**Robot vacuum cleaner for furnished flats**

**Who and why**
- Households with hard floors, low rugs and pets. They want daily cleaning under beds and sofas without moving furniture.

**What it must do**
- Clean by itself for 1.3 hours per charge, at 28 W average draw.
- Hold 0.15 kg of dust in a removable bin.
- Suction: 2 kPa with the fan's inlet shut.
- Travel at 0.25 m/s or more.
- Sweep beyond its own side, up to the skirting board.
- Cross door sills 10 mm high.
- Stop at stairs. Feel furniture anywhere on its front half, at 6 N or less.

**Size and handling**
- At most 88 mm high.
- Turns on the spot within a 355 mm circle, soft bristles not counted.
- At most 2.8 kg. People will pick it up by any edge.
- Everything that gathers hair on the floor, except the drive wheels, comes out without tools.
- The top keeps its gloss after years of wiping.

**Must fit**
- Our present dock: 19 V, 0.6 A, with two sprung contacts 80 mm apart that meet the underside 41 mm behind the nose. The dock sends a 38 kHz infrared beacon.
- The same supply on a 5.5 x 2.1 mm barrel plug.
- Packs of 14.4 V nominal, as in the rest of our range, to IEC 62133-2.

**Environment**
- Indoors, dry, 5 to 40 °C, with fine dust and long hair.

**Volume and cost**
- 60,000 a year.
- Factory cost of 65 dollars or less.

**Maker**
- A plastics moulder with an appliance assembly line.
- No more than three slides in any mould.
- Assembly by hand with electric screwdrivers.

---

**What the brief puts on the wheels**

I design for 2.5 kg, or 24.5 N. With the centre of mass an estimated 16 mm ahead of the axle and the front support about 109 mm ahead, each drive wheel carries 24.5 × (109 − 16) / 109 / 2 = 10.5 N and the nose about 4 N. The hardest drive case is the 10 mm sill. A wheel of 34 mm radius must lift its load over a lever of √(34² − 24²) = 24 mm, which takes 0.25 N m. Being picked up by the rim puts the whole 24.5 N through the edge of the body.

**Round, low and without a turret**

A square body that turns within 355 mm is only 251 mm wide. A round one can use the whole circle, so I take 320 mm across. A laser turret would map rooms better, but some 20 mm on top of a 78 mm body breaks the 88 mm limit, and it is the dearest sensor I could add. Counters on the wheel motors steer instead.

The height is a stack. The roller's housing ends at 42.3 mm, the fan above it at 56.6, its lidded duct at 67.6, and the deck and top panel finish at 78. The battery and main board share the front half.

The top is 3 mm toughened glass, for its gloss. It weighs 508 g; a plastic sheet would weigh about half as much but scratches. The mass limit leaves room for glass.

**The path of dust and air**

A bin lifted out through the top would need a large opening in the glass. Mine slides out at the tail on two rails, level with the finger recess, so that a pull does not tip it. A thumb latch with 2.5 mm of travel holds it.

The fan stays in the body, so the bin carries no contacts. The price is two air joints at the bin, each 96 x 12 mm. Narrow beads on the bin's door bite 1 mm into 3 mm foam there. Air enters the lower port past a rubber flap, leaves through foam and a pleated filter to the upper port, and blows out of seven slots of 4.3 x 14.4 mm, about 430 mm² in all. The fan is a bought 20 W blower rated at 2 kPa shut off.

**Wheels that drop**

A motor inboard of the wheel would end 64 mm from the centre, where the roller's housing reaches 75 mm. So the motor lies 54.8 mm ahead of the axle, and its sleeve is the inner end of a trailing gear arm's pivot. The arm swings 27.3°, which drops the wheel 54.8 × sin 27.3° = 25 mm.

Four spur stages give 3 × 3 × 2.67 × 2.67 = 64:1. The motor's 0.018 N m stall torque could give 1.15 N m before losses; its driver's current limit holds the wheel to 0.45 N m, against the 0.25 the sill needs. At that peak the last mesh carries 0.45 / 0.0112 = 40 N. Over 6.3 mm of face at module 0.7, with a form factor of 0.3, that is about 30 MPa. Acetal yields at about 65 MPa and moist nylon at about 40, so the teeth bear the peak; their fatigue life is to be tested. The wheel overhangs its 685 ball bearing by about 9 mm, so its 10.5 N alone loads the bearing with some 18 N and the plain bush beyond it with 8 N.

A tension spring of about 11.7 N acts 31 mm above the pivot and presses the wheel down with 11.7 × 31 / 54.8 = 6.6 N. The weight exceeds that by 3.9 N, so the arm stays on its stop up to 3.9 × 0.0548 = 0.21 N m. The rated 0.15 N m is below this; on a sill the arm lifts the body a little.

Straight bars cross the tyre's tread, 2.6 mm deep and 4.9 mm apart. A sill's square edge enters such a gap by 4.9 / 2 = 2.5 mm, and the bar above it comes down on the sill's top. There it bears upright, 24 mm ahead of the axle, which takes the same 0.25 N m but no grip. On an edge rounded to 5 mm it bears 11.3° off upright and needs a grip of tan 11.3° = 0.2. Blocks in two staggered rows would run more smoothly, but would leave the edge no gap to enter. Between two bars the wheel sinks by 34 × (1 − cos 4.1°) = 0.09 mm; whether that hums on hard floors is to be tested.

**Roller and side brushes**

The mouth is 141 mm wide. The roller's bristles measure 39 mm across and bite 0.5 mm into the floor. A 12/42 gear pair and a 16/24 toothed belt give 5.25:1, and the belt bridges 34.9 of the 48.4 mm to a motor that clears the housing. Idler gears could do that too, but would add noisy meshes at roller speed. At 1400 rpm and 0.035 N m the roller takes 5.1 W. That asks at least 0.0067 N m of the motor, a tenth above the 0.006 it gives at its rated 6 W and 9500 rpm, so it is overloaded even before losses. A stronger motor or a larger reduction must go in before release, and its heating is to be tested.

Each side brush turns 97.5 mm off centre with a radius of 70 mm, so it sweeps 7.5 mm beyond the body's side. Three 12/42 stages give 42.9:1. The rated 0.05 N m makes 0.7 N at the bristle tips.

**A nose that feels and sees**

The bumper slides back 3 mm on two slotted tongues, against two springs and two switches. Its ends stand 4.4 mm off the chassis, so that one side can go back alone. Its lower edge is 13.6 mm above the floor, level with the three cliff sensors: a sill that would hit a sensor hits the bumper first. Posts of the top shell take the bumper's lower strips when someone lifts the robot by its nose.

The front cliff sensor sees an edge 36 mm before the caster reaches it, or 0.12 s at 0.30 m/s. Four sensors behind a dark window and two behind open side ports look for walls and for the dock's beacon.

**Plastics and moulds**

At 60,000 a year every shell earns its own mould. ABS serves the cost aim: it is cheap, shrinks little and comes out glossy without paint. Large shells have 2.2 mm walls and 0.6° of draft. The chassis needs one slide, for the bin's bay; the bumper needs three, for its window and two side ports. The bumper's cap with the tongues is moulded apart and welded on.

Gears are moulded in acetal and nylon, and most run on 2 mm steel pins. In the wheel arms the two plastics alternate. The motor pinions are hobbed brass, because they are pressed on knurled shafts. Canned motors, fan, bearings and switches are bought.

**Battery and leads**

Four 18650 cells of 3.2 Ah give 14.4 × 3.2 = 46.1 Wh, or 1.65 hours at 28 W. I buy the pack with its protection board and thermistor, certified. Sockets that carry 14.4 or 19 V are of other families than the sensors' sockets, so no sensor lead fits them.

**Building and opening it**

Gear units are built aside. The chassis takes sensors and caster, then the wheel modules and their covers from below, then springs, roller housing, brush drives, fan, ducts and boards from above. The bin slides in next. The top, with bumper and glass already on it, closes over it with six screws from below; the bumper's lower strips, roller, side brushes and battery follow.

The user pulls off the side brushes and the caster by hand, and frees the roller's frame by two finger latches. The battery needs a screwdriver for two screws. A wheel module needs the top off, to unhook its spring.

**Check against the brief**

- Height: met, 78 mm. Turning circle: met, 320 mm.
- Mass: met by estimate, 2.5 kg against 2.8; the parts' masses are still to be summed.
- Run time: met on paper, 1.65 hours with a new pack. Cells of 2.6 Ah would be cheaper, but give 1.34 hours when new and miss the 1.3 once they age. The 3.2 Ah cells still give 14.4 × 3.2 × 0.8 / 28 = 1.32 hours at 80% of their capacity. The 28 W average holds only if the fan mostly runs below its full 20 W, as the other drives' rated loads add 9 W before losses; to be tested.
- Dust: to be tested. I estimate 0.5 litres of usable room for the 0.15 kg. That asks 0.3 kg a litre, which pet hair won't reach; the buyer must say which dust counts.
- Suction: met by the fan's rating. Leakage at the bin's joints is to be tested.
- Speed: met, 0.30 m/s against 0.25; the motor's rated 6500 / 64 = 102 rpm would give 0.36.
- Sweep beyond the side: met, 7.5 mm.
- Sills: to be tested. The torque is there. A smooth tyre would need a grip of 24 / 24 = 1 on the sill's edge, and a dusty one may well have less; the tread's bars need 0.2 on an edge rounded to 5 mm, and none on a square one. The caster's dome and the roller's finger tabs hang 4.6 mm above the floor, the side brushes' hubs 5.5 mm and the roller's frame 6.4 mm; all must ride up, and the rear belly, at 10 mm, has no clearance left. The finger tabs hang 6.4 − 4.6 = 1.8 mm below the roller's frame, and their upright fronts would catch on a narrow sill, so four ribs ahead of each form a ramp. The rear belly may rub: the springs still press the wheels down with 2 × 6.6 = 13.2 N, so it bears at most 24.5 − 13.2 = 11.3 N, and at a friction of 0.3 its drag asks a grip of only 0.3 × 11.3 / 13.2 = 0.26.
- Stairs: to be tested, above all on dark floors and slanting approaches. No cliff sensor looks down at the tail, so the robot reverses blind and may only back over floor that it has just crossed. The control software, which isn't in the model, must hold it to that.
- Bumper: to be tested. I estimate 3 N at the nose, or 1.5 N for each spring. A hit square on its side aims 89 mm behind the tongues' posts, so the bumper swings about the far post and presses the near spring and switch, 184 mm from it. That takes 1.5 × 184 / 89 = 3.1 N before friction.
- Lifting by an edge: to be tested, above all at the tail, where a thumb can press the latch and let the bin slide out. If it does, the latch needs a stiffer spring or another place.
- Cleaning without tools: met for side brushes and roller. The caster has no screws either, but the pull that its smooth dome needs is to be tested.
- Gloss: to be tested.
- 5 to 40 °C, fine dust and long hair: not shown. The pack's capacity in the cold, the motors' heat, and hair at the felt washers and bearings are to be tested.
- Dock, barrel plug and 14.4 V pack: met in plan. The pads lie 80 mm apart and 160 − 119 = 41 mm behind the nose, and the jack is 5.5 x 2.1 mm. Whether the dock's contacts reach 11.1 mm up to the pads, and its 38 kHz beacon is seen, is to be tested. IEC 62133-2: rests on the bought pack's certificate.
- Slides: met, three at most. Hand assembly with screwdrivers: missed in part. The bumper's cap needs an ultrasonic welder, pinions, axles and bearings need presses, and the roller's 120 tufts need a tufting machine. Question to the buyer: may the line have these, or shall a supplier join the parts, at a higher price?
- Cost: not costed. Steering without a laser, unpainted ABS and stock motors serve it; the glass and the 3.2 Ah cells do not.

**Open points**

The model below has all the parts described above, except the sockets and sensor elements on the circuit boards, which are drawn bare. Still open are the roller's motor, the control software, the sum of the masses, the tests, the costing, and the buyer's answers on the dust, the welder, the presses and the tufting machine.

design.py (build123d, millimetres) builds the pieces and their assembly, and ends with product, the parts list, where each made piece names the folder of its shop programs. Its other words: bodies: what moves as one, the first standing still; joins: how the copies of a body hold; joints: a tree, each at 0 in the pose drawn; after: joints that move first; stops: copies that meet at the end of a range; couples: gears, screws, belts and cables; followers: pushed along until they touch; rolls: how it runs on the floor; springs: their two ends; cables: drawn only; order: each copy with the way it comes from, and how far; show: about six seconds of the product at work; along: threaded on before the wire is fixed; limbs: a latch, tab or flap that bends as part of its piece; yearly: how many are made in a year; spec: the ratings, loads, sizes and flows of such a product; drives: what moves each axis; tools: tool points with their payload. Part 1 of 4:

FILE: design.py
"""Robot vacuum cleaner with two side brushes, a chevron roller and a slide-out bin.

It stands on its wheels, nose toward -y, the origin under the middle of the axle. Left is -x.
"""

import functools
import math

from build123d import *


SIDES = (-1, 1)  # left, right
WALL = 2.2  # of the large shells
THIN = 1.6  # of the gear cases
DRAFT = 0.6  # degrees
SEAM = 0.25  # round covers and hatches

# Body
RADIUS, BODY_R, HEIGHT = 160, 159, 78
BELLY_Z, FRONT_BELLY_Z = 10, 12
FLAT_R, CHAMFER_Z, SPLIT_Z = 135, 28, 52  # end of the flat belly, top of its chamfer, seam of chassis and top shell
LIP_R, LIP_Z = 146, 17  # the chassis's edge behind the bumper
SHOULDER, SHOULDER_ANGLE = (134, 4), 42.5  # where the bumper ends
DECK_Z, DECK_R, GLASS_R = 75, 151, 148
WELLS = [(60, -120), (136, -4.5), (101, 57)]  # of the shell screws, on each side
WELL_D, WELL_Z = 7.8, 60

# Bumper
BUMPER_TRAVEL, BUMPER_END_GAP = 3, 4.4  # the gap lets one side go back alone
BUMPER_STOPS_X, STRIP_STOPS_X, NOSE_STOP_X = (-60, 0, 60), (-72, -44, 44, 72), 11
STRIP_Z, STRIP_T, STRIP_R, STRIP_EDGE_Z = 17.3, 2.4, 146.6, 13.6
STRIP_POST_R, STRIP_POST_ANGLES = 148.4, (21, 88)  # from the nose
STRIP_SCREW_R, STRIP_SCREW_ANGLES = 154, (10.5, 30.7, 54.7, 90)  # from the nose
CAP_Z, CAP_R = 73, 151.6
WINDOW_HALF, WINDOW_Z = 112, (36, 54)
TONGUE_X, TONGUE_Z, TONGUE_END = 92, 69, -82.5
TONGUE_POST_Y, BUMPER_SPRING_Y, WASHER_T, SWITCH_GAP = -89, (-114, -101), 0.8, 0.6
BUMPER_SPRING_D, BUMPER_SPRING_Z = 4.6, 71.3
GLASS_FEET, FOOT_D, FOOT_Z = [(52, -128), (128, 34)], 14, 67.2  # on each side
KEY_AT, KEY_D, KEY_BOARD_Z = (0, -100), 20, 68  # touch key

# Wheels
TYRE_D, TYRE_W, TYRE_X, TYRE_BLOCKS, RIM_D = 68, 18, 94.5, 20, 56
PIVOT_Y, PIVOT_Z, ARM_X = -54.8, 34, 113.2
WHEEL_WELL = (92.5, 113.9, -41.5, 35.5)  # x0, x1, y0, y1
ARM_WELL_X, ARM_WELL_Y = 130.5, 16
WHEEL_DROP = 27.3  # degrees of the arm: 25 mm at the wheel
FINE, COARSE = 0.5, 0.7  # modules
PINION, FINE_WHEEL, COARSE_WHEEL, BRUSH_WHEEL = 12, 36, 32, 42  # teeth
SHIFT, BACKLASH = 0.25, 0.16  # in modules
FINE_STEP, COARSE_STEP, BRUSH_STEP = FINE * (PINION + FINE_WHEEL) / 2, COARSE * (PINION + COARSE_WHEEL) / 2, FINE * (PINION + BRUSH_WHEEL) / 2
GEAR_A, GEAR_B, GEAR_C = FINE_STEP, 2 * FINE_STEP, 2 * FINE_STEP + COARSE_STEP  # along the arm
ARM_L = GEAR_C + COARSE_STEP
ARM_NOSE_R, ARM_R, ARM_RIM, ARM_LID_TOP = 13, 13.8, 8.7, 15.1
SLEEVE_R, SLEEVE_L, ARCH_X, THRUST_X = 14.2, 17, 96.8, 110.1  # the inner end of the arm's pivot
TRUNNION_D, TRUNNION_X = 6, 127.8  # its outer end
ARM_EAR = (47.1, 16.3)
ARM_SCREWS = [(6, 10.7), (6, -10.7), ARM_EAR, (ARM_EAR[0], -ARM_EAR[1])]
HOOD_Z = PIVOT_Z + ARM_EAR[1] + 2.8  # the arm's ear rests here under the robot's weight
HORN_L, HORN_LEAN, HORN_T = 32, 13.5, 3
SPRING_X, SPRING_Z, SPRING_END_Y, SPRING_D, SPRING_PEG = 123.4, 65, 16, 6.5, 2.8
DROP_SWITCH = (127.5, -38.5)
COVER_SEAT_Z, COVER_SCREW_Z = 17.2, 15.6
COVER_SCREWS, COVER_EDGE_SCREW = [(74, -35.5), (83.5, -70.3), (117.5, -74)], (128.2, -45)

# Caster, pads, sensors
CASTER_Y, CASTER_WELL_D, CASTER_WELL_Z = -116.8, 48, 31
CASTER_BOSS_Z, CASTER_BORE, CASTER_BEAD_D, CASTER_BEAD_Z = 39, 4.3, 3.4, 46
CASTER_TRAIL, CASTER_ANGLE, CASTER_ROLLER_D, CASTER_ROLLER_W = 7.5, -17, 20, 20
PAD_X, PAD_Y, PAD_L, PAD_W, PAD_T, PAD_LEG = 40, -119, 22, 17, 0.4, 6
PLINTH_Z, PAD_BEND = 11.5, 0.4
PAD_CATCH = FRONT_BELLY_Z + WALL - PLINTH_Z + PAD_T  # height of the chassis's floor, on which the tabs are folded
PAD_TAB, PAD_LUG, PAD_SPLIT_Z, PAD_TIP_Z = 3.6, 1.6, 1.7, 6.7  # widths of a leg's tab and solder lug, and its heights
CLIFFS = [(0, -145.8, 0), (-136.2, -48.4, -73.3), (136.2, -48.4, 73.3)]  # x, y, angle
CLIFF_L, CLIFF_W, CLIFF_Z, CLIFF_H, CLIFF_WALL = 27, 7, STRIP_EDGE_Z, 6.5, 1.35  # a sill that would meet a sensor meets the bumper first
CLIFF_BARB, CLIFF_BARB_X, CLIFF_BARB_Z, PANE_T = 0.4, 8.5, 4.8, 1.2
SPEAKER_AT, SPEAKER_D, SPEAKER_Z, SPEAKER_HOLES_R = (127, 50), 28, 27, 8.4
PANEL_ANGLE, PANEL_R, PANEL_HALF, PANEL_Z = 155.7, 153.2, 22, 27  # the switch recess
ROCKER_V, JACK_V, ROCKER_Z = 8.6, -12, 36
GRILLE_HALF, GRILLE_TOP_Z, GRILLE_SLOTS, GRILLE_SLOT, GRILLE_PITCH = 20, 68, 7, 4.3, 5.5  # over the recess

# Side brushes
BRUSH_X, BRUSH_Y, BRUSH_R, HUB_D, HUB_Z = 97.5, -89, 70, 24, 6.5
BRUSH_ARM_R, BRUSH_SWEEP = 24, 20
BRUSH_TURNS = {-1: (4, 90), 1: (-10, 0)}  # of each shaft in teeth, and of the brush on its square in degrees
DISH_R = 31
SIDE_ANGLE = 16.2  # of the gear case, from the brush inward
SIDE_FLOOR_Z, SIDE_RIM_Z, SIDE_R = 20, 32.4, 13.2
SIDE_EARS = [(20, 16.6), (20, -16.6), (3 * BRUSH_STEP + 16.6, 0)]

# Battery
HATCH = [(-66, -31, 2), (24.5, -31, 2), (24.5, -91.2, 2), (-39, -91.2, 6), (-66, -76, 3)]
HATCH_SCREWS, HATCH_TABS, HATCH_SEAT_Z = [(-35, -85), (16, -85)], (-42, -2), 15.8
HATCH_LIP = (-5, 5, -93.1, -90)  # at the caster well, to lift it by
BATTERY_AT, BATTERY_L, CELL_D, BAY_ROOF_Z = (-16, -61.2), 70, 18.6, 51.6
CONNECTOR_AT, CONNECTOR_Z = (-55.6, -48.5), (22, 47)  # of the pack's lead
LEAD_HOLE = (-54.5, -49, 9, 11, 1)  # in the bay's roof: x, y, length, width, corner; it passes a Micro-Fit 3.0 plug of three poles

# Roller
ROLLER_Y, ROLLER_Z, ROLLER_D, CORE_D, CORE_BORE = 22, 19, 39, 17, 9  # the floor bends the bristles back by 0.5, and by about 0.8 with the tyres' tread squeezed
CORE_X = (-65, 71)
ROWS, TUFTS, TUFT_PITCH, TUFT_D, TUFT_DEPTH, ROW_TWIST = 4, 30, 4.4, 2.2, 3, 85
FRAME, OPENING, FRAME_Z, FRAME_T = (-76, 92, -6, 57), (-66, 75, 2, 41.6), 7, 1.8
FRAME_LATCHES, FRAME_TABS, FRAME_STEP = (-38, 48.5), (-35, 50), 0.6
LATCH_W, LATCH_SLOT_Y, LATCH_TAB_Z = 22, 50, 4.6
LATCH_Z, LATCH_BARB, LATCH_TOP_Z = 13, 1.1, 24
TRAY_X, TRAY_Z, TUNNEL_R, TRAY_WALL, TRAY_LUG_Z = (-71.2, 75), 12.4, 21.5, 1.8, 26.2
TRAY_SCREWS = [(-55, -10.5), (25, -10.5), (-66, 50.4), (68, 50.4)]
DRIVE_ANGLE, DRIVE_RIM, DRIVE_R = 42, 11, 13.2
BELT_PITCH, BELT_TEETH, BELT_W, BELT_Z, SMALL_PULLEY, LARGE_PULLEY, BELT_SPAN = 2, 55, 4, 5.8, 16, 24, 34.907  # 2GT
BELT_LAND, BELT_BACK, BELT_TOOTH = 0.254, 0.376, [(0.216, 0.706), (0.481, 0.471), (0.68, 0)]  # 2GT
DRIVE_EARS, DRIVE_SCREWS = [(BELT_SPAN, 17), (BELT_SPAN, -17)], [(16, 11.8), (16, -11.8), (BELT_SPAN + BRUSH_STEP + 10.4, 0)]

# Air
PORT_X, PORT_W, PORT_H, INLET_Z, OUTLET_Z, THROAT_Y, DUCT_END_Y = 4, 96, 12, 28, 51, 52.45, 52.7
FAN_AT, FAN_R, FAN_Z, FAN_H, FAN_EYE, IMPELLER_R = (-20, -6), 32, 42.6, 14, 26, 26
FAN_EARS, FAN_EAR_Z = [(31, -18), (-34, -13)], 48
SNOUT_Y, SNOUT_W, SNOUT_L = 22, 20, 36
DUCT_Z, DUCT_TOP_Z, DUCT_SCREWS = 57.6, 66, [(-50.5, 36), (50, 32), (20, 2)]
EXHAUST_WALL, EXHAUST_SCREWS = 1.4, [(-66, -10), (-118, 73.2)]

# Bin
BAY_Y, BAY_X, BAY_SLANT, BAY_TOP_Z, WING_X = 56.5, 88, 17.3, 68, 117
BIN_Y, BIN_TOP_Z, BIN_WALL, BIN_RAIL_X = 65.2, 68.3, 2, 109
BIN_WELLS, BIN_WELL_Z = [(92.5, 92), (31, 133)], 58
FIN_X, FIN_Y, FIN_Z = 104.5, (66, 103), (30, 32)  # the rails, level with the finger recess
DOOR_Y, DOOR_FOOT_Y, DOOR_HALF, HINGE_X, HINGE_Y, HINGE_Z = 59.7, 57.3, 85, 72, 61.5, 12.5
SPRUE_Y = 108
GRIP_Z, STEM_Y, LATCH_HALF, LATCH_TRAVEL = 34, 143, 13, 2.5
LATCH_NOTCH_Y = GLASS_R + 1.4  # leaves a wall between the glass and the latch's button
TOOTH_X, TOOTH_Y, BUSH_TOP_Z = (3, 8.5), (139, 144), 56  # of the latch
FILTER_W, FILTER_Z, FILTER_T, PLEAT, PLENUM = 148, (44.5, 63.3), 10, 2.6, 3.6
CATCH_HALF, CATCH_T, CATCH_ARM_T, CATCH_ROOT_X = 12, 1.9, 1.5, 7.5  # of the door
HOOK_W, HOOK_DEPTH, CATCH_LIFT = 5, 1.5, 7.5  # the lift in degrees
PORT_GASKET_T, PORT_BITE, DOOR_GASKET_T, DOOR_BITE, SEAL_BEAD = 3, 1, 2, 0.55, 0.7  # narrow beads bite into the foam, so that it takes little force

# Boards
BOARD_Z, BOARD_T = 57, 1.6
BOARD = [(-69, -29.5, 2), (-59, -29.5, 2), (-59, -54, 2), (-50, -54, 2), (-50, -44, 1), (57, -44, 2), (57, -29.5, 2), (69, -29.5, 2), (69, -85, 2), (44, -85, 2), (44, -131, 2), (-44, -131, 2), (-44, -85, 2), (-69, -85, 2)]
BOARD_SCREWS = [(-17, -126), (17, -126), (-64, -33.6), (62, -33.6)]
# Sockets: Micro-Fit 3.0 for the battery and the switch, JST EH for the motors and the dock's plus, JST PH for the rest, so that no sensor's lead fits a socket of 14.4 or 19 V.
# The dock's plus, on the right pad, has three poles, so that its lead fits no motor's socket.
SOCKETS = {  # x, y, angle, pins
    "battery": (-53, -61.4, 0, 3), "switch": (-37.5, -51.4, 0, 4), "fan": (20, -48.5, 0, 4), "roller": (35, -48.5, 0, 2), "speaker": (50, -48.5, 0, 2),
    "key": (2, -77, 0, 4), "nose cliff": (-31, -126.5, 0, 3),
    **{f"{name} {what}": (s * x, y, angle, pins) for s, name in ((-1, "left"), (1, "right")) for what, (x, y, angle, pins) in {
        "wheel": (64.5, -73, 90, 5), "drop": (64.5, -59.5, 90, 2), "cliff": (55, -80.5, 0, 3), "bumper": (45, -80.5, 0, 2), "brush": (39.5, -93, 90, 2), "pad": (39.5, -118, 90, 2 if s < 0 else 3),
        "front sensor": (6.6, -126.5, 0, 5), "corner sensor": (39.5, -105.5, 90, 5), "side sensor": (64.5, -47, 90, 5)}.items()},
}
SOCKET_PEGS = [(SOCKETS[name][0] + x, SOCKETS[name][1] + 2.16) for name, x in (("battery", 0), ("switch", -2.35), ("switch", 2.35))]  # Micro-Fit 3.0
PLUG_Z, LEVEL_PLUG_Z = BOARD_Z + BOARD_T + 6, BOARD_Z + BOARD_T + 2.5  # where the wires leave an upright socket, and a Micro-Fit one
SENSOR_R, SENSOR_ANGLES, SENSOR_Z = 140, (9, 33, 81), 42.5  # wall and dock sensors on each side, from the nose
SENSOR_W, SENSOR_EDGES, SENSOR_TAB, SENSOR_EYE_X, HOOD_L = 22, (-5.5, 10.5), (8, 10), 7, 9  # the edges from the eyes' level

# Bought parts
MOTOR_D, MOTOR_L, MOTOR_SCREWS_Y = 24.4, 30.8, 8.5  # 370 can
BIG_MOTOR_D, BIG_MOTOR_L, BIG_MOTOR_SCREWS_Y, BIG_SHAFT_D = 27.7, 37.8, 8, 2.3  # 385 can
PIN_D, GEAR_BORE = 2, 2.2
PILOT = 0.79  # of a tapping screw's diameter
SWITCH_T, SWITCH_PITCH, SWITCH_PEG, SWITCH_HINGE, SWITCH_LEVER, SWITCH_FREE = 5.8, 6.5, 1.85, (-5.4, 5.3), 13.5, 8.37  # 13 x 6 microswitch


# ---------------------------------------------------------------- outlines and drafted features


def polar(r, angle, at=(0, 0)):
    return at[0] + r * math.cos(math.radians(angle)), at[1] + r * math.sin(math.radians(angle))


def pairs(places):
    """Each place on the left and on the right."""
    return [(s * x, y) for x, y in places for s in SIDES]


def place(origin, z_dir=(0, 0, 1), x_dir=None):
    return Plane(origin, x_dir=x_dir or ((1, 0, 0) if abs(z_dir[0]) < 0.5 else (0, 1, 0)), z_dir=z_dir).location


def poly(*corners):
    """A polygon of (x, y) or (x, y, radius), as a function of how far it is grown."""
    points = [Vector(c[0], c[1]) for c in corners]
    turn = math.copysign(1, sum(a.cross(b).Z for a, b in zip(points, points[1:] + points[:1])))

    def wire(grow=0.0):
        bends = []
        for k, p in enumerate(points):
            a, b = (p - points[k - 1]).normalized(), (points[(k + 1) % len(points)] - p).normalized()
            p = p + Vector(a.Y + b.Y, -a.X - b.X) * (turn * grow / (1 + a.dot(b)))
            if len(corners[k]) == 2 or not corners[k][2]:
                bends.append((p,))
                continue
            r, half = max(corners[k][2] + grow * turn * math.copysign(1, a.cross(b).Z), 0.2), math.acos(a.dot(b)) / 2
            bends.append((p - a * r * math.tan(half), p + (b - a).normalized() * r * (1 / math.cos(half) - 1), p + b * r * math.tan(half)))
        edges = []
        for bend, following in zip(bends, bends[1:] + bends[:1]):
            edges += [Edge.make_three_point_arc(*bend)] if len(bend) > 1 else []
            edges.append(Edge.make_line(bend[-1], following[0]))
        return Wire(edges)

    return wire


def rect(x0, x1, y0, y1, r=0):
    return poly((x0, y0, r), (x1, y0, r), (x1, y1, r), (x0, y1, r))


def square(x, y, length, width, r=0):
    return rect(x - length / 2, x + length / 2, y - width / 2, y + width / 2, r)


def disc(x, y, d):
    return lambda grow=0.0: Wire.make_circle(d / 2 + grow, Plane((x, y, 0)))


def discs(places, d):
    return [disc(x, y, d) for x, y in places]


def hull(*circles):
    """The outline round circles (x, y, radius) that are listed anticlockwise."""

    def wire(grow=0.0):
        around = list(zip(circles, circles[1:] + circles[:1]))
        normals = [math.degrees(math.atan2(b[1] - a[1], b[0] - a[0]) - math.acos((a[2] - b[2]) / math.dist(a[:2], b[:2]))) for a, b in around]
        edges = []
        for k, (a, b) in enumerate(around):
            start, sweep = normals[k - 1], (normals[k] - normals[k - 1]) % 360
            edges.append(Edge.make_three_point_arc(*(polar(a[2] + grow, start + sweep * f, a) for f in (0, 0.5, 1))))
            edges.append(Edge.make_line(polar(a[2] + grow, normals[k], a), polar(b[2] + grow, normals[k], b)))
        return Wire(edges)

    return wire


def chain(*circles):
    """The outline round circles in a row."""
    return hull(*circles, *circles[-2:0:-1])


def teeth(module, count, backlash=BACKLASH):
    """An involute spur gear. A pinion has a tooth toward +x, a wheel a gap toward -x."""
    shift, phase = (SHIFT, 0) if count == PINION else (-SHIFT, 180 / count)
    pitch, pressure = module * count / 2, math.radians(20)
    base, root, tip = pitch * math.cos(pressure), pitch + module * (shift - 1.25), pitch + module * (shift + 1)

    def half(r):
        roll = math.acos(min(base / r, 1))
        return math.degrees((math.pi / 2 + 2 * shift * math.tan(pressure) - backlash / 2) / count + math.tan(pressure) - pressure - math.tan(roll) + roll)

    def wire(grow=0.0):
        foot, edges = max(base, root), []
        for k in range(count):
            a = phase + 360 * k / count
            rise, fall = ([polar(r, a + s * half(r)) for r in (foot, (foot + tip) / 2, tip)] for s in (-1, 1))
            edges += [Edge.make_line(polar(root, a - half(foot)), rise[0])] if foot > root else []
            edges += [Edge.make_three_point_arc(*rise), Edge.make_line(rise[2], fall[2]), Edge.make_three_point_arc(*fall[::-1])]
            edges += [Edge.make_line(fall[0], polar(root, a + half(foot)))] if foot > root else []
            edges.append(Edge.make_line(polar(root, a + half(foot)), polar(root, a + 360 / count - half(foot))))
        return Wire(edges)

    return wire


def tapered(outline, z0, z1, grow=0.0, draft=DRAFT):
    """An outline drawn from z0 to z1; it narrows on the way by its draft."""
    first = outline(grow).moved(Pos(0, 0, z0))
    if not draft:
        return Solid.extrude(Face(first), (0, 0, z1 - z0))
    body = Solid.make_loft([first, outline(grow - abs(z1 - z0) * math.tan(math.radians(draft))).moved(Pos(0, 0, z1))], ruled=True)
    straight = [face for face in body.faces().filter_by(GeomType.BSPLINE) if not face.edges().filter_by(GeomType.CIRCLE)]
    planes = [Face(Wire.make_polygon([edge @ 0 for edge in face.outer_wire().order_edges()])) for face in straight]  # the loft's straight sides, as true planes
    return Solid(Shell([face for face in body.faces() if face not in straight] + planes)) if straight else body


def revolved(*profile, at=(0, 0)):
    """A section of (r, z) or (r, z, radius), turned about an upright axis."""
    return Solid.revolve(Plane.XZ * Face(poly(*profile)()), 360, Axis.Z).moved(Pos(*at))


def pad(outlines, z0, z1, grow=0.0, draft=DRAFT, on=(Location(),), twin=False, mode=Mode.ADD):
    """Extrudes outlines on the part that is being built; on: the planes that they lie on; twin: on the left side too."""
    solids = [tapered(o, z0, z1, grow, draft).moved(p) for o in (outlines if isinstance(outlines, list) else [outlines]) for p in on]
    add(solids + [s.mirror(Plane.YZ) for s in solids if twin], mode=mode)


def pocket(outlines, z0, z1, grow=0.0, draft=DRAFT, **where):
    pad(outlines, z0, z1, grow, draft, mode=Mode.SUBTRACT, **where)


def bosses(places, d, root, tip, **where):
    """Round posts that measure d at their tips."""
    pad(discs(places, d), root, tip, grow=abs(tip - root) * math.tan(math.radians(DRAFT)), **where)


def pilots(places, screw, mouth, floor, **where):
    """Cored holes for tapping screws."""
    pocket(discs(places, screw * PILOT), mouth, floor, **where)


ALONG_X, ALONG_Y = place((0, 0, 0), (1, 0, 0)), place((0, 0, 0), (0, -1, 0))  # outlines in y, z drawn along x; outlines in x, z drawn along -y


# ---------------------------------------------------------------- where the units lie


def arm_frame(side):
    """On the wheel motor's face: x along the arm, z outward."""
    return place((side * ARM_X, PIVOT_Y, PIVOT_Z), (side, 0, 0))


def side_frame(side):
    """On a side brush's axis: x toward its motor."""
    return Location((side * BRUSH_X, BRUSH_Y, 0), (0, 0, 180 + SIDE_ANGLE if side > 0 else -SIDE_ANGLE))


def spot(frame, x, y, z=0):
    return tuple((frame * Pos(x, y, z)).position)


DRIVE_FRAME = place((TRAY_X[1], ROLLER_Y, ROLLER_Z), (1, 0, 0), (0, *polar(1, 180 - DRIVE_ANGLE)))  # x toward the roller motor
ROLLER_FRAME = place((0, ROLLER_Y, ROLLER_Z), (1, 0, 0))
CASTER_FRAME = Location((0, CASTER_Y, 0), (0, 0, CASTER_ANGLE))
PANEL_FRAME = Rot(0, 0, PANEL_ANGLE)  # x outward through the switch recess
PANEL_FACE = PANEL_FRAME * place((PANEL_R, 0, 0), (1, 0, 0))  # x along the wall, y up, z outward
DOOR_FRAME = place((0, DOOR_Y, 0), (0, 1, 0), (-1, 0, 0))  # y up, z into the bin
CLIFF_FRAMES = [Location((x, y, 0), (0, 0, a)) for x, y, a in CLIFFS]
STRIP_SCREWS = [polar(STRIP_SCREW_R, a - 90) for a in STRIP_SCREW_ANGLES]
SENSOR_SEATS = [Rot(0, 0, s * a) * Pos(0, -SENSOR_R) for a in SENSOR_ANGLES for s in SIDES]  # -y outward
SENSOR_FRAMES = [seat * Pos(0, 0, SENSOR_Z) * ALONG_Y for seat in SENSOR_SEATS]  # on the back of each board: y up, z outward
BUMPER_SWITCH = (TONGUE_X + 3, TONGUE_END + SWITCH_GAP + SWITCH_FREE)
HORN_TIP = polar(HORN_L, 90 + HORN_LEAN)
SPRING_START_Y = PIVOT_Y + HORN_TIP[0] + 3


# ---------------------------------------------------------------- skin

REAR = poly(*[(s * x, y) for s, order in ((1, 1), (-1, -1)) for x, y in [SHOULDER, polar(100, SHOULDER_ANGLE, SHOULDER), (220, 220)][::order]])  # all behind the bumper
BAY_FAR = polar(150, 90 - BAY_SLANT, (BAY_X, BAY_Y))
BAY = poly((-BAY_X, BAY_Y), (BAY_X, BAY_Y), BAY_FAR, (-BAY_FAR[0], BAY_FAR[1]))
COVER = poly((68, -73.8, 5), (112.5, -73.8, 2.5), (115, -78.4, 3), (121.6, -77.4, 3), (126.4, -63), (131.7, -47), (131.7, WHEEL_WELL[2]), (WHEEL_WELL[0], WHEEL_WELL[2]), (WHEEL_WELL[0], -28), (68, -28, 7))
BATTERY_BAY = poly((-60, -41.3, 2), (20.2, -41.3, 2), (20.2, -81.1, 2), (-50.5, -81.1, 2), (-60, -75.4, 2))
ARM_POCKET = poly((112, -69.7), (126, -69.7, 2), (126, WHEEL_WELL[2]), (ARM_WELL_X, WHEEL_WELL[2]), (ARM_WELL_X, ARM_WELL_Y, 2), (112, ARM_WELL_Y))
MOTOR_POCKET = poly((71, -67.6, 2), (94.5, -67.6), (94.5, -69.7), (113.6, -69.7), (113.6, -39.6), (71, -39.6, 2))
FENDER = poly((WHEEL_WELL[2] - 0.1, 0), (WHEEL_WELL[3] + 0.1, 0), (WHEEL_WELL[3] - 0.6, 69.2, 33.5), (WHEEL_WELL[2] + 0.6, 69.2, 30))


def rear_form(t=0.0, top=90):
    """The turned form of the belly, its chamfer and the wall, t inside the skin."""
    return revolved((0, BELLY_Z + t), (FLAT_R - t / 3, BELLY_Z + t, 8), (BODY_R - 0.4 - t, CHAMFER_Z + t / 2), (BODY_R - t + (top - SPLIT_Z) / 90, top), (0, top))


@functools.cache
def belly(t=0.0):
    """All that lies above the underside, t inside the skin."""
    rear, flank, ramp = tapered(REAR, 5, 90), WHEEL_WELL[0] - 0.5, WHEEL_WELL[2]
    toe = poly((-200, -200), (200, -200), (200, ramp + 3), (flank + 8, ramp + 3), (flank + 8, 30), (-flank - 8, 30), (-flank - 8, ramp + 3), (-200, ramp + 3))
    crest = poly((-200, -200), (200, -200), (200, ramp - 6), (flank - 16, ramp - 6), (flank - 16, 12), (16 - flank, 12), (16 - flank, ramp - 6), (-200, ramp - 6))
    with BuildPart() as form:
        add(revolved((0, BELLY_Z + t), (FLAT_R - 1 - t / 4, BELLY_Z + t), (FLAT_R + 35, BELLY_Z + 18 + 1.12 * t), (FLAT_R + 35, 90), (0, 90)) - rear)
        add(rear_form(t) & (tapered(REAR, 90, 5, 0.4 - t) if t else rear))
        if t:
            pad(disc(0, 0, 2 * FLAT_R - 7), BELLY_Z + t, 90, draft=-DRAFT)
        add(Solid.make_loft([toe().moved(Pos(0, 0, BELLY_Z - 1 + t)), crest().moved(Pos(0, 0, FRONT_BELLY_Z + t))], ruled=True), mode=Mode.SUBTRACT)  # the front lies higher, to climb sills
        add([revolved((0, 11 + t), (DISH_R + 2.5, 11 + t), (DISH_R - 7, 14.7 + t, 24), (HUB_D / 2 - 1, 15.5 + t), (0, 15.5 + t), at=at) for at in pairs([(BRUSH_X, BRUSH_Y)])], mode=Mode.SUBTRACT)  # dishes round the brushes
    return form.part


def fender(grow):
    """The hood over the right tyre."""
    return tapered(rect(WHEEL_WELL[0], WHEEL_WELL[1], -60, 60), 1, 80, grow, 0.55) & tapered(FENDER, 80, 130, grow, 0).moved(ALONG_X)


def port(z):
    return square(PORT_X, z + PORT_H / 2, PORT_W, PORT_H, 3)


def wing_room():
    """Where the bin's rear wall wraps over the chassis."""
    return tapered(rect(-200, 200, 0, 200), CHAMFER_Z, 90, draft=0) & tapered(rect(-WING_X - 1.8, WING_X + 1.8, CHAMFER_Z - 1.3, 99), -200, -90).moved(ALONG_Y) - tapered(disc(0, 0, 2 * BODY_R - 6.4), 0, 95, draft=0)


def bay_windows():
    return [port(INLET_Z), port(OUTLET_Z), *(square(x, LATCH_Z + 2.2, 14, 4.4) for x in FRAME_LATCHES)]


def fin_slots():
    """The ways of the bin's rails through the bay's walls, flared at their mouths."""
    low, high = FIN_Z[0] - 0.1, FIN_Z[1] + 0.2
    way = poly((BIN_Y, low), (FIN_Y[1] + 1, low), (FIN_Y[1] + 11, low - 1.6), (FIN_Y[1] + 11, high + 1.6), (FIN_Y[1] + 1, high), (BIN_Y, high))
    return tapered(way, -FIN_X - 0.3, FIN_X + 0.3, draft=0).moved(ALONG_X)


def trunnion_slot():
    """The slot in the outer wall of the right hood in which the arm's trunnion turns."""
    r = TRUNNION_D / 2 + 0.1
    return tapered(poly((PIVOT_Y - r - 0.25, 9), (PIVOT_Y + r + 0.25, 9), (PIVOT_Y + r - 0.03, PIVOT_Z + r, r - 0.05), (PIVOT_Y - r + 0.03, PIVOT_Z + r, r - 0.05)), SPRING_X, TRUNNION_X + 0.3, draft=0).moved(ALONG_X)


PANEL_SLOT, PANEL_GAP = rect(PANEL_R - 2.35, PANEL_R + 0.35, -PANEL_HALF - 1.8, PANEL_HALF + 1.8), rect(PANEL_R - 6, PANEL_R + 1.2, -PANEL_HALF - 0.2, PANEL_HALF + 0.2)
TAB_WINDOWS = [square(x, HATCH[0][1] - 1, 10.6, 8) for x in HATCH_TABS]
CLIFF_NOTCHES = [square(s * CLIFF_BARB_X, t * (CLIFF_W / 2 + 0.6), 4.8, 2.2) for s in SIDES for t in SIDES]
GRILLE_NOTCH = rect(PANEL_R + 1, RADIUS + 5, -GRILLE_HALF, GRILLE_HALF)


# ---------------------------------------------------------------- chassis and covers


def make_chassis():
    side_posts = [spot(side_frame(s), *ear)[:2] for s in SIDES for ear in SIDE_EARS]
    fan_posts = [(FAN_AT[0] + x, FAN_AT[1] + y) for x, y in FAN_EARS]
    brushes, hood_top, root = pairs([(BRUSH_X, BRUSH_Y)]), HOOD_Z + 2, 8
    with BuildPart() as chassis:
        # Floor and wall
        add(revolved((0, 6), (LIP_R, 6), (LIP_R, LIP_Z), (LIP_R - 2.5, LIP_Z), (LIP_R - 2.5, 20), (0, 20)))
        add(tapered(REAR, 5, 90, -0.05) & tapered(disc(0, 0, 2 * RADIUS + 10), 6, SPLIT_Z, draft=0))
        add(belly(WALL), mode=Mode.SUBTRACT)
        # Hoods over the wheels, arms and motors, and the seats of their covers
        add([fender(1.9), fender(1.9).mirror(Plane.YZ)])
        pad([ARM_POCKET, MOTOR_POCKET], root, hood_top, 2, twin=True)
        pad(COVER, root, COVER_SEAT_Z + 2, 2, twin=True)
        bosses(COVER_SCREWS + [COVER_EDGE_SCREW], 5.2, root, COVER_SEAT_Z + 8.5, twin=True)
        pad([square(SPRING_X, SPRING_END_Y + SPRING_PEG / 2, 9, SPRING_PEG + 1.3), square(SPRING_X, SPRING_END_Y + 5, 2.9, 8)], root, SPRING_Z - 0.6, twin=True)
        pad(disc(SPRING_X, SPRING_END_Y + SPRING_PEG / 2, SPRING_PEG), SPRING_Z - 0.6, DECK_Z - WALL - 0.4, twin=True)  # the spring's eye goes over this peg, and the deck keeps it on
        pad(discs([(DROP_SWITCH[0] + s * SWITCH_PITCH / 2, DROP_SWITCH[1]) for s in SIDES], SWITCH_PEG), hood_top, hood_top + 3, draft=0, twin=True)
        # Battery bay, caster well, screw wells and the wall of the bin's bay
        pad(poly(*HATCH), root, HATCH_SEAT_Z + 2, 2.2)
        pad(BATTERY_BAY, root, BAY_ROOF_Z + 2, 2)
        bosses(HATCH_SCREWS, 5.4, root, HATCH_SEAT_Z + 9)
        pad(disc(0, CASTER_Y, CASTER_WELL_D), root, CASTER_WELL_Z + 2, 2)
        bosses([(0, CASTER_Y)], 8.4, CASTER_WELL_Z, CASTER_BOSS_Z)
        add(caster_fingers())
        pad(discs(WELLS, WELL_D), root, WELL_Z + 2, 1.9, twin=True)
        pad(BAY, root, BAY_TOP_Z, WALL)
        pad(discs(brushes, HUB_D + 5), root, SIDE_FLOOR_Z)
        # Posts and seats
        bosses(side_posts, 5.4, root, SIDE_RIM_Z - THIN)
        bosses(fan_posts, 5.2, root, FAN_EAR_Z)
        bosses(TRAY_SCREWS[:2], 5.4, root, TRAY_LUG_Z)
        bosses(BOARD_SCREWS, 5.2, root, BOARD_Z)
        bosses([(-30, -70), (10, -70)], 3, BAY_ROOF_Z + 1, BOARD_Z)
        bosses(EXHAUST_SCREWS, 5.2, root, GRILLE_TOP_Z - THIN)
        pad(square(0, -BOARD_T / 2, SENSOR_TAB[0] + 3.6, BOARD_T + 3.6, 1), root, SENSOR_Z + SENSOR_EDGES[0], on=SENSOR_SEATS)
        pad(disc(*SPEAKER_AT, SPEAKER_D + 3.8), root, SPEAKER_Z + 3)
        pad(rect(PANEL_R - 4.2, RADIUS, -PANEL_HALF - 3.6, PANEL_HALF + 3.6), root, SPLIT_Z, on=[PANEL_FRAME])
        # Ribs on which the bumper's strips bottom, ahead and at the sides
        stop_top, bottomed = STRIP_Z + STRIP_T + 0.8, disc(0, BUMPER_TRAVEL, 2 * STRIP_R)
        add([tapered(square(x, 3 + BUMPER_TRAVEL - math.sqrt(STRIP_R**2 - x**2), 2, 10), 14, stop_top) & tapered(bottomed, 14, stop_top) for x in STRIP_STOPS_X])
        pad(rect(WELLS[1][0], STRIP_R - 1.7, WELLS[1][1] - 1, WELLS[1][1] + 1), 14, stop_top, twin=True)
        add(belly(), mode=Mode.INTERSECT)
        # What stands proud of the belly
        pad(rect(-54, 54, PAD_Y - 11, PAD_Y + 12.5, 2), FRONT_BELLY_Z + 1.5, PLINTH_Z - 0.25, draft=0)
        pocket(square(PAD_X, PAD_Y, PAD_L + 0.8, PAD_W + 0.8, 1.9), 9, PLINTH_Z, draft=0, twin=True)
        add([tapered(disc(*at, HUB_D + 4.9), LIP_Z, 14.7, draft=0) - tapered(disc(0, 0, 2 * FLAT_R - 3), 9, 20, draft=0) for at in brushes])  # collars on the rim's side of the brushes
        for z in (CLIFF_Z, CLIFF_Z + CLIFF_H + 2.8):
            pad(square(0, 0, CLIFF_L, CLIFF_W, 1.5), LIP_Z, z, CLIFF_WALL, on=CLIFF_FRAMES)
        # The bin's bay, with the air ports and the windows for the roller frame's latches
        pocket(BAY, 0, 90, draft=0)
        add(wing_room(), mode=Mode.SUBTRACT)
        pocket(bay_windows(), -BAY_Y - 0.5, 3 - BAY_Y, draft=0, on=[ALONG_Y])
        add(fin_slots(), mode=Mode.SUBTRACT)
        pocket(rect(FRAME[0] - SEAM, FRAME[1] - 2, FRAME[2] - SEAM, BAY_Y - WALL - 0.1, 1), 0, 18, draft=0)
        for x, y in TRAY_SCREWS[2:]:
            pad(poly((x - 2.8, y - 2.8, 2.6), (x + 2.8, y - 2.8, 2.6), (x + 2.8, BAY_Y - 1), (x - 2.8, BAY_Y - 1)), BELLY_Z, TRAY_LUG_Z, 0.1)
        # Pockets from below
        add([fender(0), fender(0).mirror(Plane.YZ)], mode=Mode.SUBTRACT)
        pocket([ARM_POCKET, MOTOR_POCKET], 9, HOOD_Z, twin=True)
        pocket(COVER, 9, COVER_SEAT_Z, SEAM, twin=True)
        for x, play in ((ARCH_X, 0.14), (THRUST_X, 0.8)):  # the upper half of the sleeve's bearing, and the rib that locates the arm
            arch = tapered(rect(x - 0.2, x + 2.8, PIVOT_Y - SLEEVE_R - 1.5, PIVOT_Y + SLEEVE_R + 1.7), HOOD_Z + 1, PIVOT_Z + 3) - journal(play)
            add([arch, arch.mirror(Plane.YZ)])
        add([trunnion_slot(), trunnion_slot().mirror(Plane.YZ)], mode=Mode.SUBTRACT)
        pocket([poly(*HATCH), rect(*HATCH_LIP)], 9, HATCH_SEAT_Z, SEAM)
        pocket(BATTERY_BAY, HATCH_SEAT_Z - 1, BAY_ROOF_Z)
        pad(square(BATTERY_AT[0] - BATTERY_L / 2 - 1.2, BATTERY_AT[1] - 3, 1.8, 14), BAY_ROOF_Z + 1, BAY_ROOF_Z - 24)  # keeps the pack off its leads
        pocket(disc(0, CASTER_Y, CASTER_WELL_D), 9, CASTER_WELL_Z)
        pocket(discs(WELLS, WELL_D), 9, WELL_Z, twin=True)
        pocket(discs(brushes, HUB_D + 1.6), 9, SIDE_FLOOR_Z + 1)
        pocket(square(0, 0, CLIFF_L, CLIFF_W, 1.5), CLIFF_Z - 2, CLIFF_Z + CLIFF_H + 1.1, 0.02, on=CLIFF_FRAMES)
        pocket(rect(PANEL_R, RADIUS + 9, -PANEL_HALF, PANEL_HALF), 9, SPLIT_Z + 1, on=[PANEL_FRAME])
        pilots(COVER_SCREWS, 2.6, COVER_SEAT_Z, COVER_SEAT_Z + 7.2, twin=True)
        pilots([COVER_EDGE_SCREW], 2.2, COVER_SEAT_Z, COVER_SEAT_Z + 6, twin=True)
        pilots(HATCH_SCREWS, 2.6, HATCH_SEAT_Z, HATCH_SEAT_Z + 7.6)
        # Openings from above
        pocket([PANEL_SLOT, PANEL_GAP], SPLIT_Z + 1, PANEL_Z, on=[PANEL_FRAME])
        pocket(CLIFF_NOTCHES, CASTER_WELL_Z + 3, CLIFF_Z + CLIFF_BARB_Z - 0.1, on=CLIFF_FRAMES)
        pocket(disc(*SPEAKER_AT, SPEAKER_D + 0.2), SPEAKER_Z + 4, SPEAKER_Z, draft=0)
        add(tapered(disc(*SPEAKER_AT, SPEAKER_D - 3), SPEAKER_Z, root) & belly(WALL - 0.1), mode=Mode.SUBTRACT)
        pocket(TAB_WINDOWS, HATCH_SEAT_Z + 3, FRONT_BELLY_Z + WALL + 0.1, draft=0)
        pocket(square(0, -BOARD_T / 2, SENSOR_TAB[0] + 0.4, BOARD_T + 0.4), SENSOR_Z + SENSOR_EDGES[0], LIP_Z + 1, on=SENSOR_SEATS)
        pilots(EXHAUST_SCREWS, 2.6, GRILLE_TOP_Z - THIN, GRILLE_TOP_Z - 11)
        pilots(side_posts, 2.6, SIDE_RIM_Z - THIN, SIDE_RIM_Z - 11)
        pilots(fan_posts, 2.6, FAN_EAR_Z, FAN_EAR_Z - 10)
        pilots(TRAY_SCREWS, 2.6, TRAY_LUG_Z, TRAY_LUG_Z - 12)
        pilots(BOARD_SCREWS, 2.6, BOARD_Z, BOARD_Z - 10)
        # Holes right through: screws, stem, horns, pad legs, the speaker's, and ways for the leads with their plugs
        pocket(discs(WELLS, 3.3), WELL_Z - 1, WELL_Z + 3, draft=0, twin=True)
        pocket(disc(0, CASTER_Y, CASTER_BORE), CASTER_WELL_Z, CASTER_BOSS_Z, draft=0)
        pocket([rect(SPRING_X - 2.2, SPRING_X + 2, -66, -44), square(77, PIVOT_Y, 8, 15, 2)], HOOD_Z - 1, hood_top + 1, draft=0, twin=True)
        pocket(square(*LEAD_HOLE), BAY_ROOF_Z - 1, BAY_ROOF_Z + 3, draft=0)
        pocket(square(0, 0, 10, 5.2, 0.6), CLIFF_Z + CLIFF_H, CLIFF_Z + CLIFF_H + 4, draft=0, on=CLIFF_FRAMES)
        pocket([square(PAD_X, PAD_Y + s * (PAD_W - PAD_T) / 2, PAD_LEG + 0.1, 1.2) for s in SIDES], 9, 16, draft=0, twin=True)
        pocket(discs([SPEAKER_AT] + [polar(SPEAKER_HOLES_R, 60 * k, SPEAKER_AT) for k in range(6)], 1.9), 9, SPEAKER_Z, draft=0)
    return chassis.part


def caster_fingers():
    """Four fingers click into the groove of the caster's stem, which pulls out for cleaning"""
    bore, bead = CASTER_BORE / 2, CASTER_BEAD_D / 2
    ring = revolved((bore, CASTER_BOSS_Z), (bore + 1.2, CASTER_BOSS_Z), (bore + 1.1, CASTER_BEAD_Z + 0.7), (bore, CASTER_BEAD_Z + 0.7), (bead, CASTER_BEAD_Z + 0.3), (bead, CASTER_BEAD_Z), (bore, CASTER_BEAD_Z - 0.9), at=(0, CASTER_Y))
    return ring - [tapered(square(0, CASTER_Y, *size), CASTER_BEAD_Z + 1, CASTER_BOSS_Z) for size in ((10, 1.6), (1.6, 10))]


def journal(play=0.14):
    """The room in which the right arm's sleeve turns."""
    return tapered(disc(0, 0, 2 * SLEEVE_R), 1, -SLEEVE_L - 2, play).moved(arm_frame(1))


@functools.cache
def make_right_wheel_cover():
    with BuildPart() as cover:
        pad(COVER, 5, COVER_SEAT_Z, draft=0)
        add(belly(2), mode=Mode.SUBTRACT)
        add([tapered(seat, 5, COVER_SEAT_Z) & tapered(COVER, 4, COVER_SEAT_Z, -0.05) for seat in discs(COVER_SCREWS + [COVER_EDGE_SCREW], 8.4)])
        # The lower halves of the arm's two bearings
        add(tapered(rect(ARCH_X, ARCH_X + 2.6, PIVOT_Y - 12.4, PIVOT_Y + 12.4), 9, PIVOT_Z - 7.5) - journal())
        pad(rect(TRUNNION_X - 2.3, TRUNNION_X + 0.1, PIVOT_Y - TRUNNION_D / 2, PIVOT_Y + TRUNNION_D / 2), 9, PIVOT_Z - TRUNNION_D / 2 - 0.1)
        # Ribs that carry the edge on which the dropped arm stops
        pad(rect(72, 125.2, PIVOT_Y - 1.8, PIVOT_Y), 9, PIVOT_Z - SLEEVE_R - 0.6)
        for x in (115.4, 119.6, 123.6):
            pad(poly((PIVOT_Y - 0.5, 9), (WHEEL_WELL[2] - 0.5, 9), (WHEEL_WELL[2] - 0.5, 11.9), (PIVOT_Y - 0.5, 19)), x, x + 1.6, draft=0, on=[ALONG_X])
        add(belly(), mode=Mode.INTERSECT)
        pocket(discs(COVER_SCREWS, 5.6) + [disc(*COVER_EDGE_SCREW, 4.7)], 9, COVER_SCREW_Z)
        pocket(discs(COVER_SCREWS, 2.9) + [disc(*COVER_EDGE_SCREW, 2.5)], 9, COVER_SEAT_Z, draft=0)
    return cover.part


def make_left_wheel_cover():
    with BuildPart() as cover:
        add(make_right_wheel_cover())
        mirror(about=Plane.YZ, mode=Mode.REPLACE)
    return cover.part


def make_battery_hatch():
    top, rear = FRONT_BELLY_Z + 2, HATCH[0][1]
    with BuildPart() as hatch:
        pad([poly(*HATCH), rect(*HATCH_LIP)], FRONT_BELLY_Z, top, draft=0)
        pocket(disc(0, CASTER_Y, CASTER_WELL_D), FRONT_BELLY_Z, top, draft=0)
        pad(discs(HATCH_SCREWS, 8.4), top, HATCH_SEAT_Z, draft=0)
        pad([poly((rear - 3, top), (rear, top), (rear, top + 0.45), (rear + 2, top + 0.45), (rear + 2, top + 1.8), (rear - 3, top + 1.8))], -5, 5, draft=0, on=[Pos(x, 0, 0) * ALONG_X for x in HATCH_TABS])  # tabs
        pocket(discs(HATCH_SCREWS, 5.8), FRONT_BELLY_Z, top + 0.2, draft=0)
        pocket(discs(HATCH_SCREWS, 2.9), FRONT_BELLY_Z, HATCH_SEAT_Z, draft=0)
    return hatch.part


def make_battery_pad():
    with BuildPart() as foam:
        pad(square(0, 0, 24, 8, 2), 0, 1.5, draft=0)
    return foam.part


def make_battery_ribbon():
    """Stuck to the pack's side and folded under the hatch; the pack is pulled out by it."""
    with BuildPart() as ribbon:
        pad(poly((0, 18), (0, 0.3, 1), (10, 0.3), (10, 0.5), (0.2, 0.5, 0.8), (0.2, 18)), -7.5, 7.5, draft=0, on=[ALONG_X])
    return ribbon.part


def make_switch_panel():
    """It slides down the slot in the side wall, and roofs the recess. The fan blows out through the grille above the roof."""
    with BuildPart() as panel:
        pad(rect(-PANEL_HALF - 1.3, PANEL_HALF + 1.3, PANEL_Z, SPLIT_Z), -2, 0, draft=0)
        pad(poly((1 - PANEL_HALF, SPLIT_Z - 1.6), (PANEL_HALF - 1, SPLIT_Z - 1.6), (PANEL_HALF - 1, SPLIT_Z), (1 - PANEL_HALF, SPLIT_Z)), 0, 3.6, -0.05)
        pocket([square(ROCKER_V, ROCKER_Z, 19.4, 13), disc(JACK_V, ROCKER_Z, 8.2)], -2, 0, draft=0)  # a 19.2 x 13 rocker
        # The grille
        pad(rect(-GRILLE_HALF - 0.6, GRILLE_HALF + 0.6, SPLIT_Z - 1, GRILLE_TOP_Z + EXHAUST_WALL), -2, 1.6)
        pocket([square(GRILLE_PITCH * (k - (GRILLE_SLOTS - 1) / 2), (SPLIT_Z + EXHAUST_WALL + GRILLE_TOP_Z) / 2, GRILLE_SLOT, GRILLE_TOP_Z - SPLIT_Z - EXHAUST_WALL - 0.2, 1) for k in range(GRILLE_SLOTS)], 1.6, -2)
    return panel.part


def make_charging_pad(folded=True):
    """A plate with two split legs that pass through the chassis. Each leg's tab is folded down on the floor inside, and its lug stays upright for the lead."""
    root, fold = PAD_W / 2 - PAD_T - PAD_BEND, PAD_CATCH - PAD_BEND
    lying = PAD_TIP_Z - fold - math.pi / 2 * (PAD_BEND + PAD_T / 2)
    tab = (-PAD_LEG / 2, PAD_TAB - PAD_LEG / 2)
    with BuildPart() as plate:
        pad(poly(*pad_outline(root)), 0, PAD_T, draft=0)
        for s in SIDES:
            add(pad_bend(s * root, PAD_T + PAD_BEND, s, -1, -PAD_LEG / 2, PAD_LEG / 2))
            pad(poly(*pad_leg(PAD_T + PAD_BEND, fold if folded else PAD_TIP_Z)), s * PAD_W / 2, s * (PAD_W / 2 - PAD_T), draft=0, on=[ALONG_Y])
            if folded:
                add(pad_bend(s * root, fold, s, 1, *tab))
                pad(rect(*tab, s * root, s * (root - lying)), PAD_CATCH, PAD_CATCH + PAD_T, draft=0)
    return plate.part


def pad_bend(y, z, side, up, x0, x1):
    """A quarter turn of the sheet about y, z."""
    ring = tapered(disc(y, z, 2 * (PAD_BEND + PAD_T)), x0, x1, draft=0) - tapered(disc(y, z, 2 * PAD_BEND), x0, x1, draft=0)
    return (ring & tapered(rect(y, y + side, z, z + up), x0, x1, draft=0)).moved(ALONG_X)


def pad_outline(root):
    """The flat face, with a relief on each side of each leg."""
    quarter = [(PAD_L / 2, PAD_W / 2, 1.5), (PAD_LEG / 2 + 0.8, PAD_W / 2), (PAD_LEG / 2 + 0.8, root - 0.5), (PAD_LEG / 2, root - 0.5), (PAD_LEG / 2, root)]
    half = quarter + [(-p[0], *p[1:]) for p in quarter[::-1]]
    return half + [(-p[0], -p[1], *p[2:]) for p in half]


def pad_leg(foot, tab_top):
    """A leg: its lug, the split, and its tab as far as this stands upright."""
    lug, tab = PAD_LEG / 2 - PAD_LUG, PAD_TAB - PAD_LEG / 2
    return [(PAD_LEG / 2, foot), (PAD_LEG / 2, PAD_TIP_Z - 1.5), (PAD_LEG / 2 - 0.5, PAD_TIP_Z), (lug, PAD_TIP_Z), (lug, PAD_SPLIT_Z), (tab, PAD_SPLIT_Z), (tab, tab_top), (-PAD_LEG / 2, tab_top), (-PAD_LEG / 2, foot)]


CLIFF_APERTURES = [rect(s * 3.2, s * 12, -2.2, 2.2, 0.5) for s in SIDES]

def make_cliff_window():
    """An infrared-clear pane, bonded under its holder; two low pads locate it."""
    with BuildPart() as window:
        pad(square(0, 0, CLIFF_L, CLIFF_W, 1.5), 0, PANE_T, -0.08, draft=0)
        pad(CLIFF_APERTURES, PANE_T, PANE_T + 0.4, -0.35, draft=0)
    return window.part


def make_cliff_holder():
    """Opaque. Emitter and receiver each have a channel, and the two lean together toward the floor. It clicks into the chassis, and traps its board."""
    side, foot = CLIFF_W / 2 - 0.15, CLIFF_BARB_Z
    with BuildPart() as holder:
        pad(square(0, 0, CLIFF_L, CLIFF_W, 1.5), PANE_T, CLIFF_H, -0.09)
        barbs = [poly((s * (side - 0.2), foot), (s * (side + CLIFF_BARB), foot), (s * (side + CLIFF_BARB), foot + 0.5), (s * (side - 0.2), CLIFF_H - 0.1)) for s in SIDES]
        pad(barbs, CLIFF_BARB_X - 2, CLIFF_BARB_X + 2, draft=0, on=[ALONG_X], twin=True)
        channels = [(aperture, PANE_T, rect(s * 5.7, s * 11.9, -2.1, 2.1, 0.5)) for s, aperture in zip(SIDES, CLIFF_APERTURES)]
        relief = (square(0, 0, 5.8, 4.2, 0.5), PANE_T + 1.5, square(0, 0, 9.4, 4.4, 0.5))  # for the lead's solder joints
        for low, z, high in (*channels, relief):
            loft([Face(low().moved(Pos(0, 0, z))), Face(high().moved(Pos(0, 0, CLIFF_H)))], ruled=True, mode=Mode.SUBTRACT)
    return holder.part


def make_sensor_hood():
    """Opaque."""
    with BuildPart() as hood:
        pad([square(0, 0, 8, 10.6, 1), hull((-SENSOR_EYE_X, 0, 3.7), (SENSOR_EYE_X, 0, 3.7))], 0, HOOD_L)
        pocket(discs(pairs([(SENSOR_EYE_X, 0)]), 5.4), 0, HOOD_L, draft=3)
        pocket(square(0, 0, 5.6, 8.2, 0.5), 0, HOOD_L)
    return hood.part




TONGUE_POCKET = rect(TONGUE_X - 6.6, TONGUE_X + 10, -140, -65, 2)
BIN_MOUTH = rect(-WING_X - 1.1, WING_X + 1.1, 90, 200)
LATCH_NOTCH = rect(-LATCH_HALF, LATCH_HALF, LATCH_NOTCH_Y, 200)


def make_top_shell():
    under, floor, skirt = DECK_Z - WALL, TONGUE_Z - 0.2, WELL_Z + 2
    rear, mouth = tapered(REAR, 5, 90), BIN_TOP_Z + BIN_WALL + 0.3
    with BuildPart() as shell:
        add(revolved((0, skirt), (DECK_R, skirt), (DECK_R - 0.15, DECK_Z, 1), (0, DECK_Z)) - rear)
        add(revolved((0, SPLIT_Z), (BODY_R, SPLIT_Z), (BODY_R - 0.3, HEIGHT, 5), (GLASS_R + 0.4, HEIGHT), (GLASS_R + 0.3, DECK_Z), (0, DECK_Z)) & rear)
        # Ribs on which the bumper's wall bottoms; the middle one leaves room for the gate's scar
        bottomed = tapered(disc(0, BUMPER_TRAVEL, 2 * (RADIUS - WALL - 0.15)), skirt, skirt + 8)
        add([tapered(square(x, -140, 3, 28.4), skirt, skirt + 8) & bottomed for x in BUMPER_STOPS_X])
        pocket(disc(0, 0, 2 * (DECK_R - 1.8)), SPLIT_Z - 2, under)
        add(revolved((140, 50), (BODY_R - WALL, 50), (BODY_R - WALL - 0.3, HEIGHT - WALL, 3), (GLASS_R + 2.6, HEIGHT - WALL), (GLASS_R + 2.5, under - 1), (140, under - 1)) & tapered(REAR, 5, 90, -WALL), mode=Mode.SUBTRACT)
        # Pockets for the bumper's tongues and for the touch key
        trough = tapered(TONGUE_POCKET, under + 1, floor - 2, 2) & tapered(disc(0, 0, 2 * DECK_R - 2), 60, 80, draft=0)
        add([trough, trough.mirror(Plane.YZ)])
        pad(square(*KEY_AT, KEY_D + 10, KEY_D + 10, 7), under + 1, KEY_BOARD_Z - 2)
        pocket(TONGUE_POCKET, DECK_Z + 1, floor, twin=True)
        pocket(square(*KEY_AT, KEY_D + 6, KEY_D + 6, 5), DECK_Z + 1, KEY_BOARD_Z)
        pad(disc(TONGUE_X, TONGUE_POST_Y, 4.6), floor, TONGUE_Z + 2.2, draft=0, twin=True)
        pad(square(TONGUE_X, BUMPER_SPRING_Y[1] + 1.2, BUMPER_SPRING_D, 2.5), floor, DECK_Z - 0.8, twin=True)
        pad(discs([(BUMPER_SWITCH[0] + s * SWITCH_PITCH / 2, BUMPER_SWITCH[1]) for s in SIDES], SWITCH_PEG), floor, floor + 3, draft=0, twin=True)
        bosses([(TONGUE_X, TONGUE_POST_Y)], 4.6, floor - 1, floor - 5.6, twin=True)
        pilots([(TONGUE_X, TONGUE_POST_Y)], 2.2, TONGUE_Z + 2.2, floor - 4.4, twin=True)
        pocket(square(BUMPER_SWITCH[0], -68.5, 12, 6, 1), floor + 1, floor - 3, draft=0, twin=True)
        pocket(square(KEY_AT[0], KEY_AT[1] + 6, 11, 6, 1), KEY_BOARD_Z + 1, KEY_BOARD_Z - 3, draft=0)
        # Screw bosses, guides of the bin, stiffening ribs, and keepers of the sensor boards, the duct and the drop switches
        bosses(WELLS, 6, under + 1, skirt, twin=True)
        pilots(WELLS, 2.9, skirt, under, twin=True)
        pad(rect(BIN_RAIL_X + 0.25, BIN_RAIL_X + 1.75, BIN_Y + 2, 99), under + 1, BIN_TOP_Z, twin=True)
        pad([rect(x, x + 1.3, BIN_Y + 2, y) for x, y in ((30, 144), (BIN_RAIL_X - 8, 106))], under + 1, mouth + 0.6, draft=0, twin=True)
        pad(square(8, -BOARD_T / 2, 1.8, 6), under + 1, SENSOR_Z + SENSOR_EDGES[1] + 0.2, on=SENSOR_SEATS[1::2], twin=True)
        pad([square(0, y, 2 * x, 1.3) for x, y in ((78, -78), (84, -34), (84, 10), (138, 46))] + [square(s * 42, -40, 1.3, 172) for s in SIDES], under + 1, under - 3, draft=0)
        pad(square(FAN_AT[0], FAN_AT[1] - 8, 14, 1.4), under + 1, DUCT_TOP_Z + THIN)
        pad(square(DROP_SWITCH[0] + 3.5, DROP_SWITCH[1] - 2, 1.6, 5), under + 1, HOOD_Z + 2.2 + SWITCH_T, twin=True)
        # Posts that take the strips when the robot is lifted by its bumper, and the cups of the glass's feet
        bosses([polar(STRIP_POST_R, a - 90) for a in STRIP_POST_ANGLES], 3.6, under + 1, STRIP_Z + STRIP_T + 0.3, twin=True)
        pad(discs(GLASS_FEET, FOOT_D + 4), under + 1, under - 1, draft=0, twin=True)
        bosses(GLASS_FEET, 9.6, under, FOOT_Z - 1.8, twin=True)
        pocket(discs(GLASS_FEET, FOOT_D + 0.8), DECK_Z, DECK_Z - 1.2, draft=0, twin=True)
        pocket(discs(GLASS_FEET, 6.3), DECK_Z, FOOT_Z, twin=True)
        pocket(discs(GLASS_FEET, 3), FOOT_Z, FOOT_Z - 2, draft=0, twin=True)
        # The bin's mouth, the windows in which its latch catches, and the exhaust's opening
        add(tapered(BIN_MOUTH, SPLIT_Z - 1, mouth) - tapered(disc(0, 0, 2 * BODY_R - 8), 40, 80, draft=0), mode=Mode.SUBTRACT)
        pocket(LATCH_NOTCH, mouth - 1, HEIGHT + 1)
        pocket(rect(-LATCH_HALF, LATCH_HALF, TOOTH_Y[1] + 2, LATCH_NOTCH_Y + 1), mouth - 1, under)
        pocket(rect(TOOTH_X[0] - 0.6, TOOTH_X[1] + 0.6, TOOTH_Y[0] - 1, TOOTH_Y[1] + 0.05), under - 1, DECK_Z + 1, draft=0, twin=True)
        pocket(GRILLE_NOTCH, SPLIT_Z - 1, GRILLE_TOP_Z, on=[PANEL_FRAME])
    return shell.part


def make_top_glass():
    with BuildPart() as glass:
        pad(disc(0, 0, 2 * GLASS_R - 1.4), 0, HEIGHT - DECK_Z, draft=0)
        chamfer(glass.edges().sort_by(Axis.Z)[-1], 0.5)
        pocket(disc(*KEY_AT, KEY_D + 2), 0, HEIGHT - DECK_Z, draft=0)
    return glass.part


def make_glass_foot():
    """Taped under the glass and screwed from inside the top shell, so that the glass comes off."""
    flange = DECK_Z - FOOT_Z - 1
    with BuildPart() as foot:
        pad(disc(0, 0, FOOT_D), flange, flange + 1, draft=0)
        bosses([(0, 0)], 5.6, flange, 0)
        pilots([(0, 0)], 2.6, 0, flange)
    return foot.part


def make_key_lens():
    """The touch key's face and light guide; its flange lies under the glass."""
    top, flange = HEIGHT - KEY_BOARD_Z - 1, DECK_Z - KEY_BOARD_Z - 1
    with BuildPart() as lens:
        add(revolved((KEY_D / 2 + 1.3, 0), (KEY_D / 2 + 2.7, 0), (KEY_D / 2 + 2.6, flange), (KEY_D / 2 + 0.4, flange), (KEY_D / 2 + 0.3, top, 0.6), (0, top), (0, top - 1.5), (KEY_D / 2 - 1.1, top - 1.5), (KEY_D / 2 - 1, flange - 1.4), (KEY_D / 2 + 1.2, flange - 1.4)))
    return lens.part
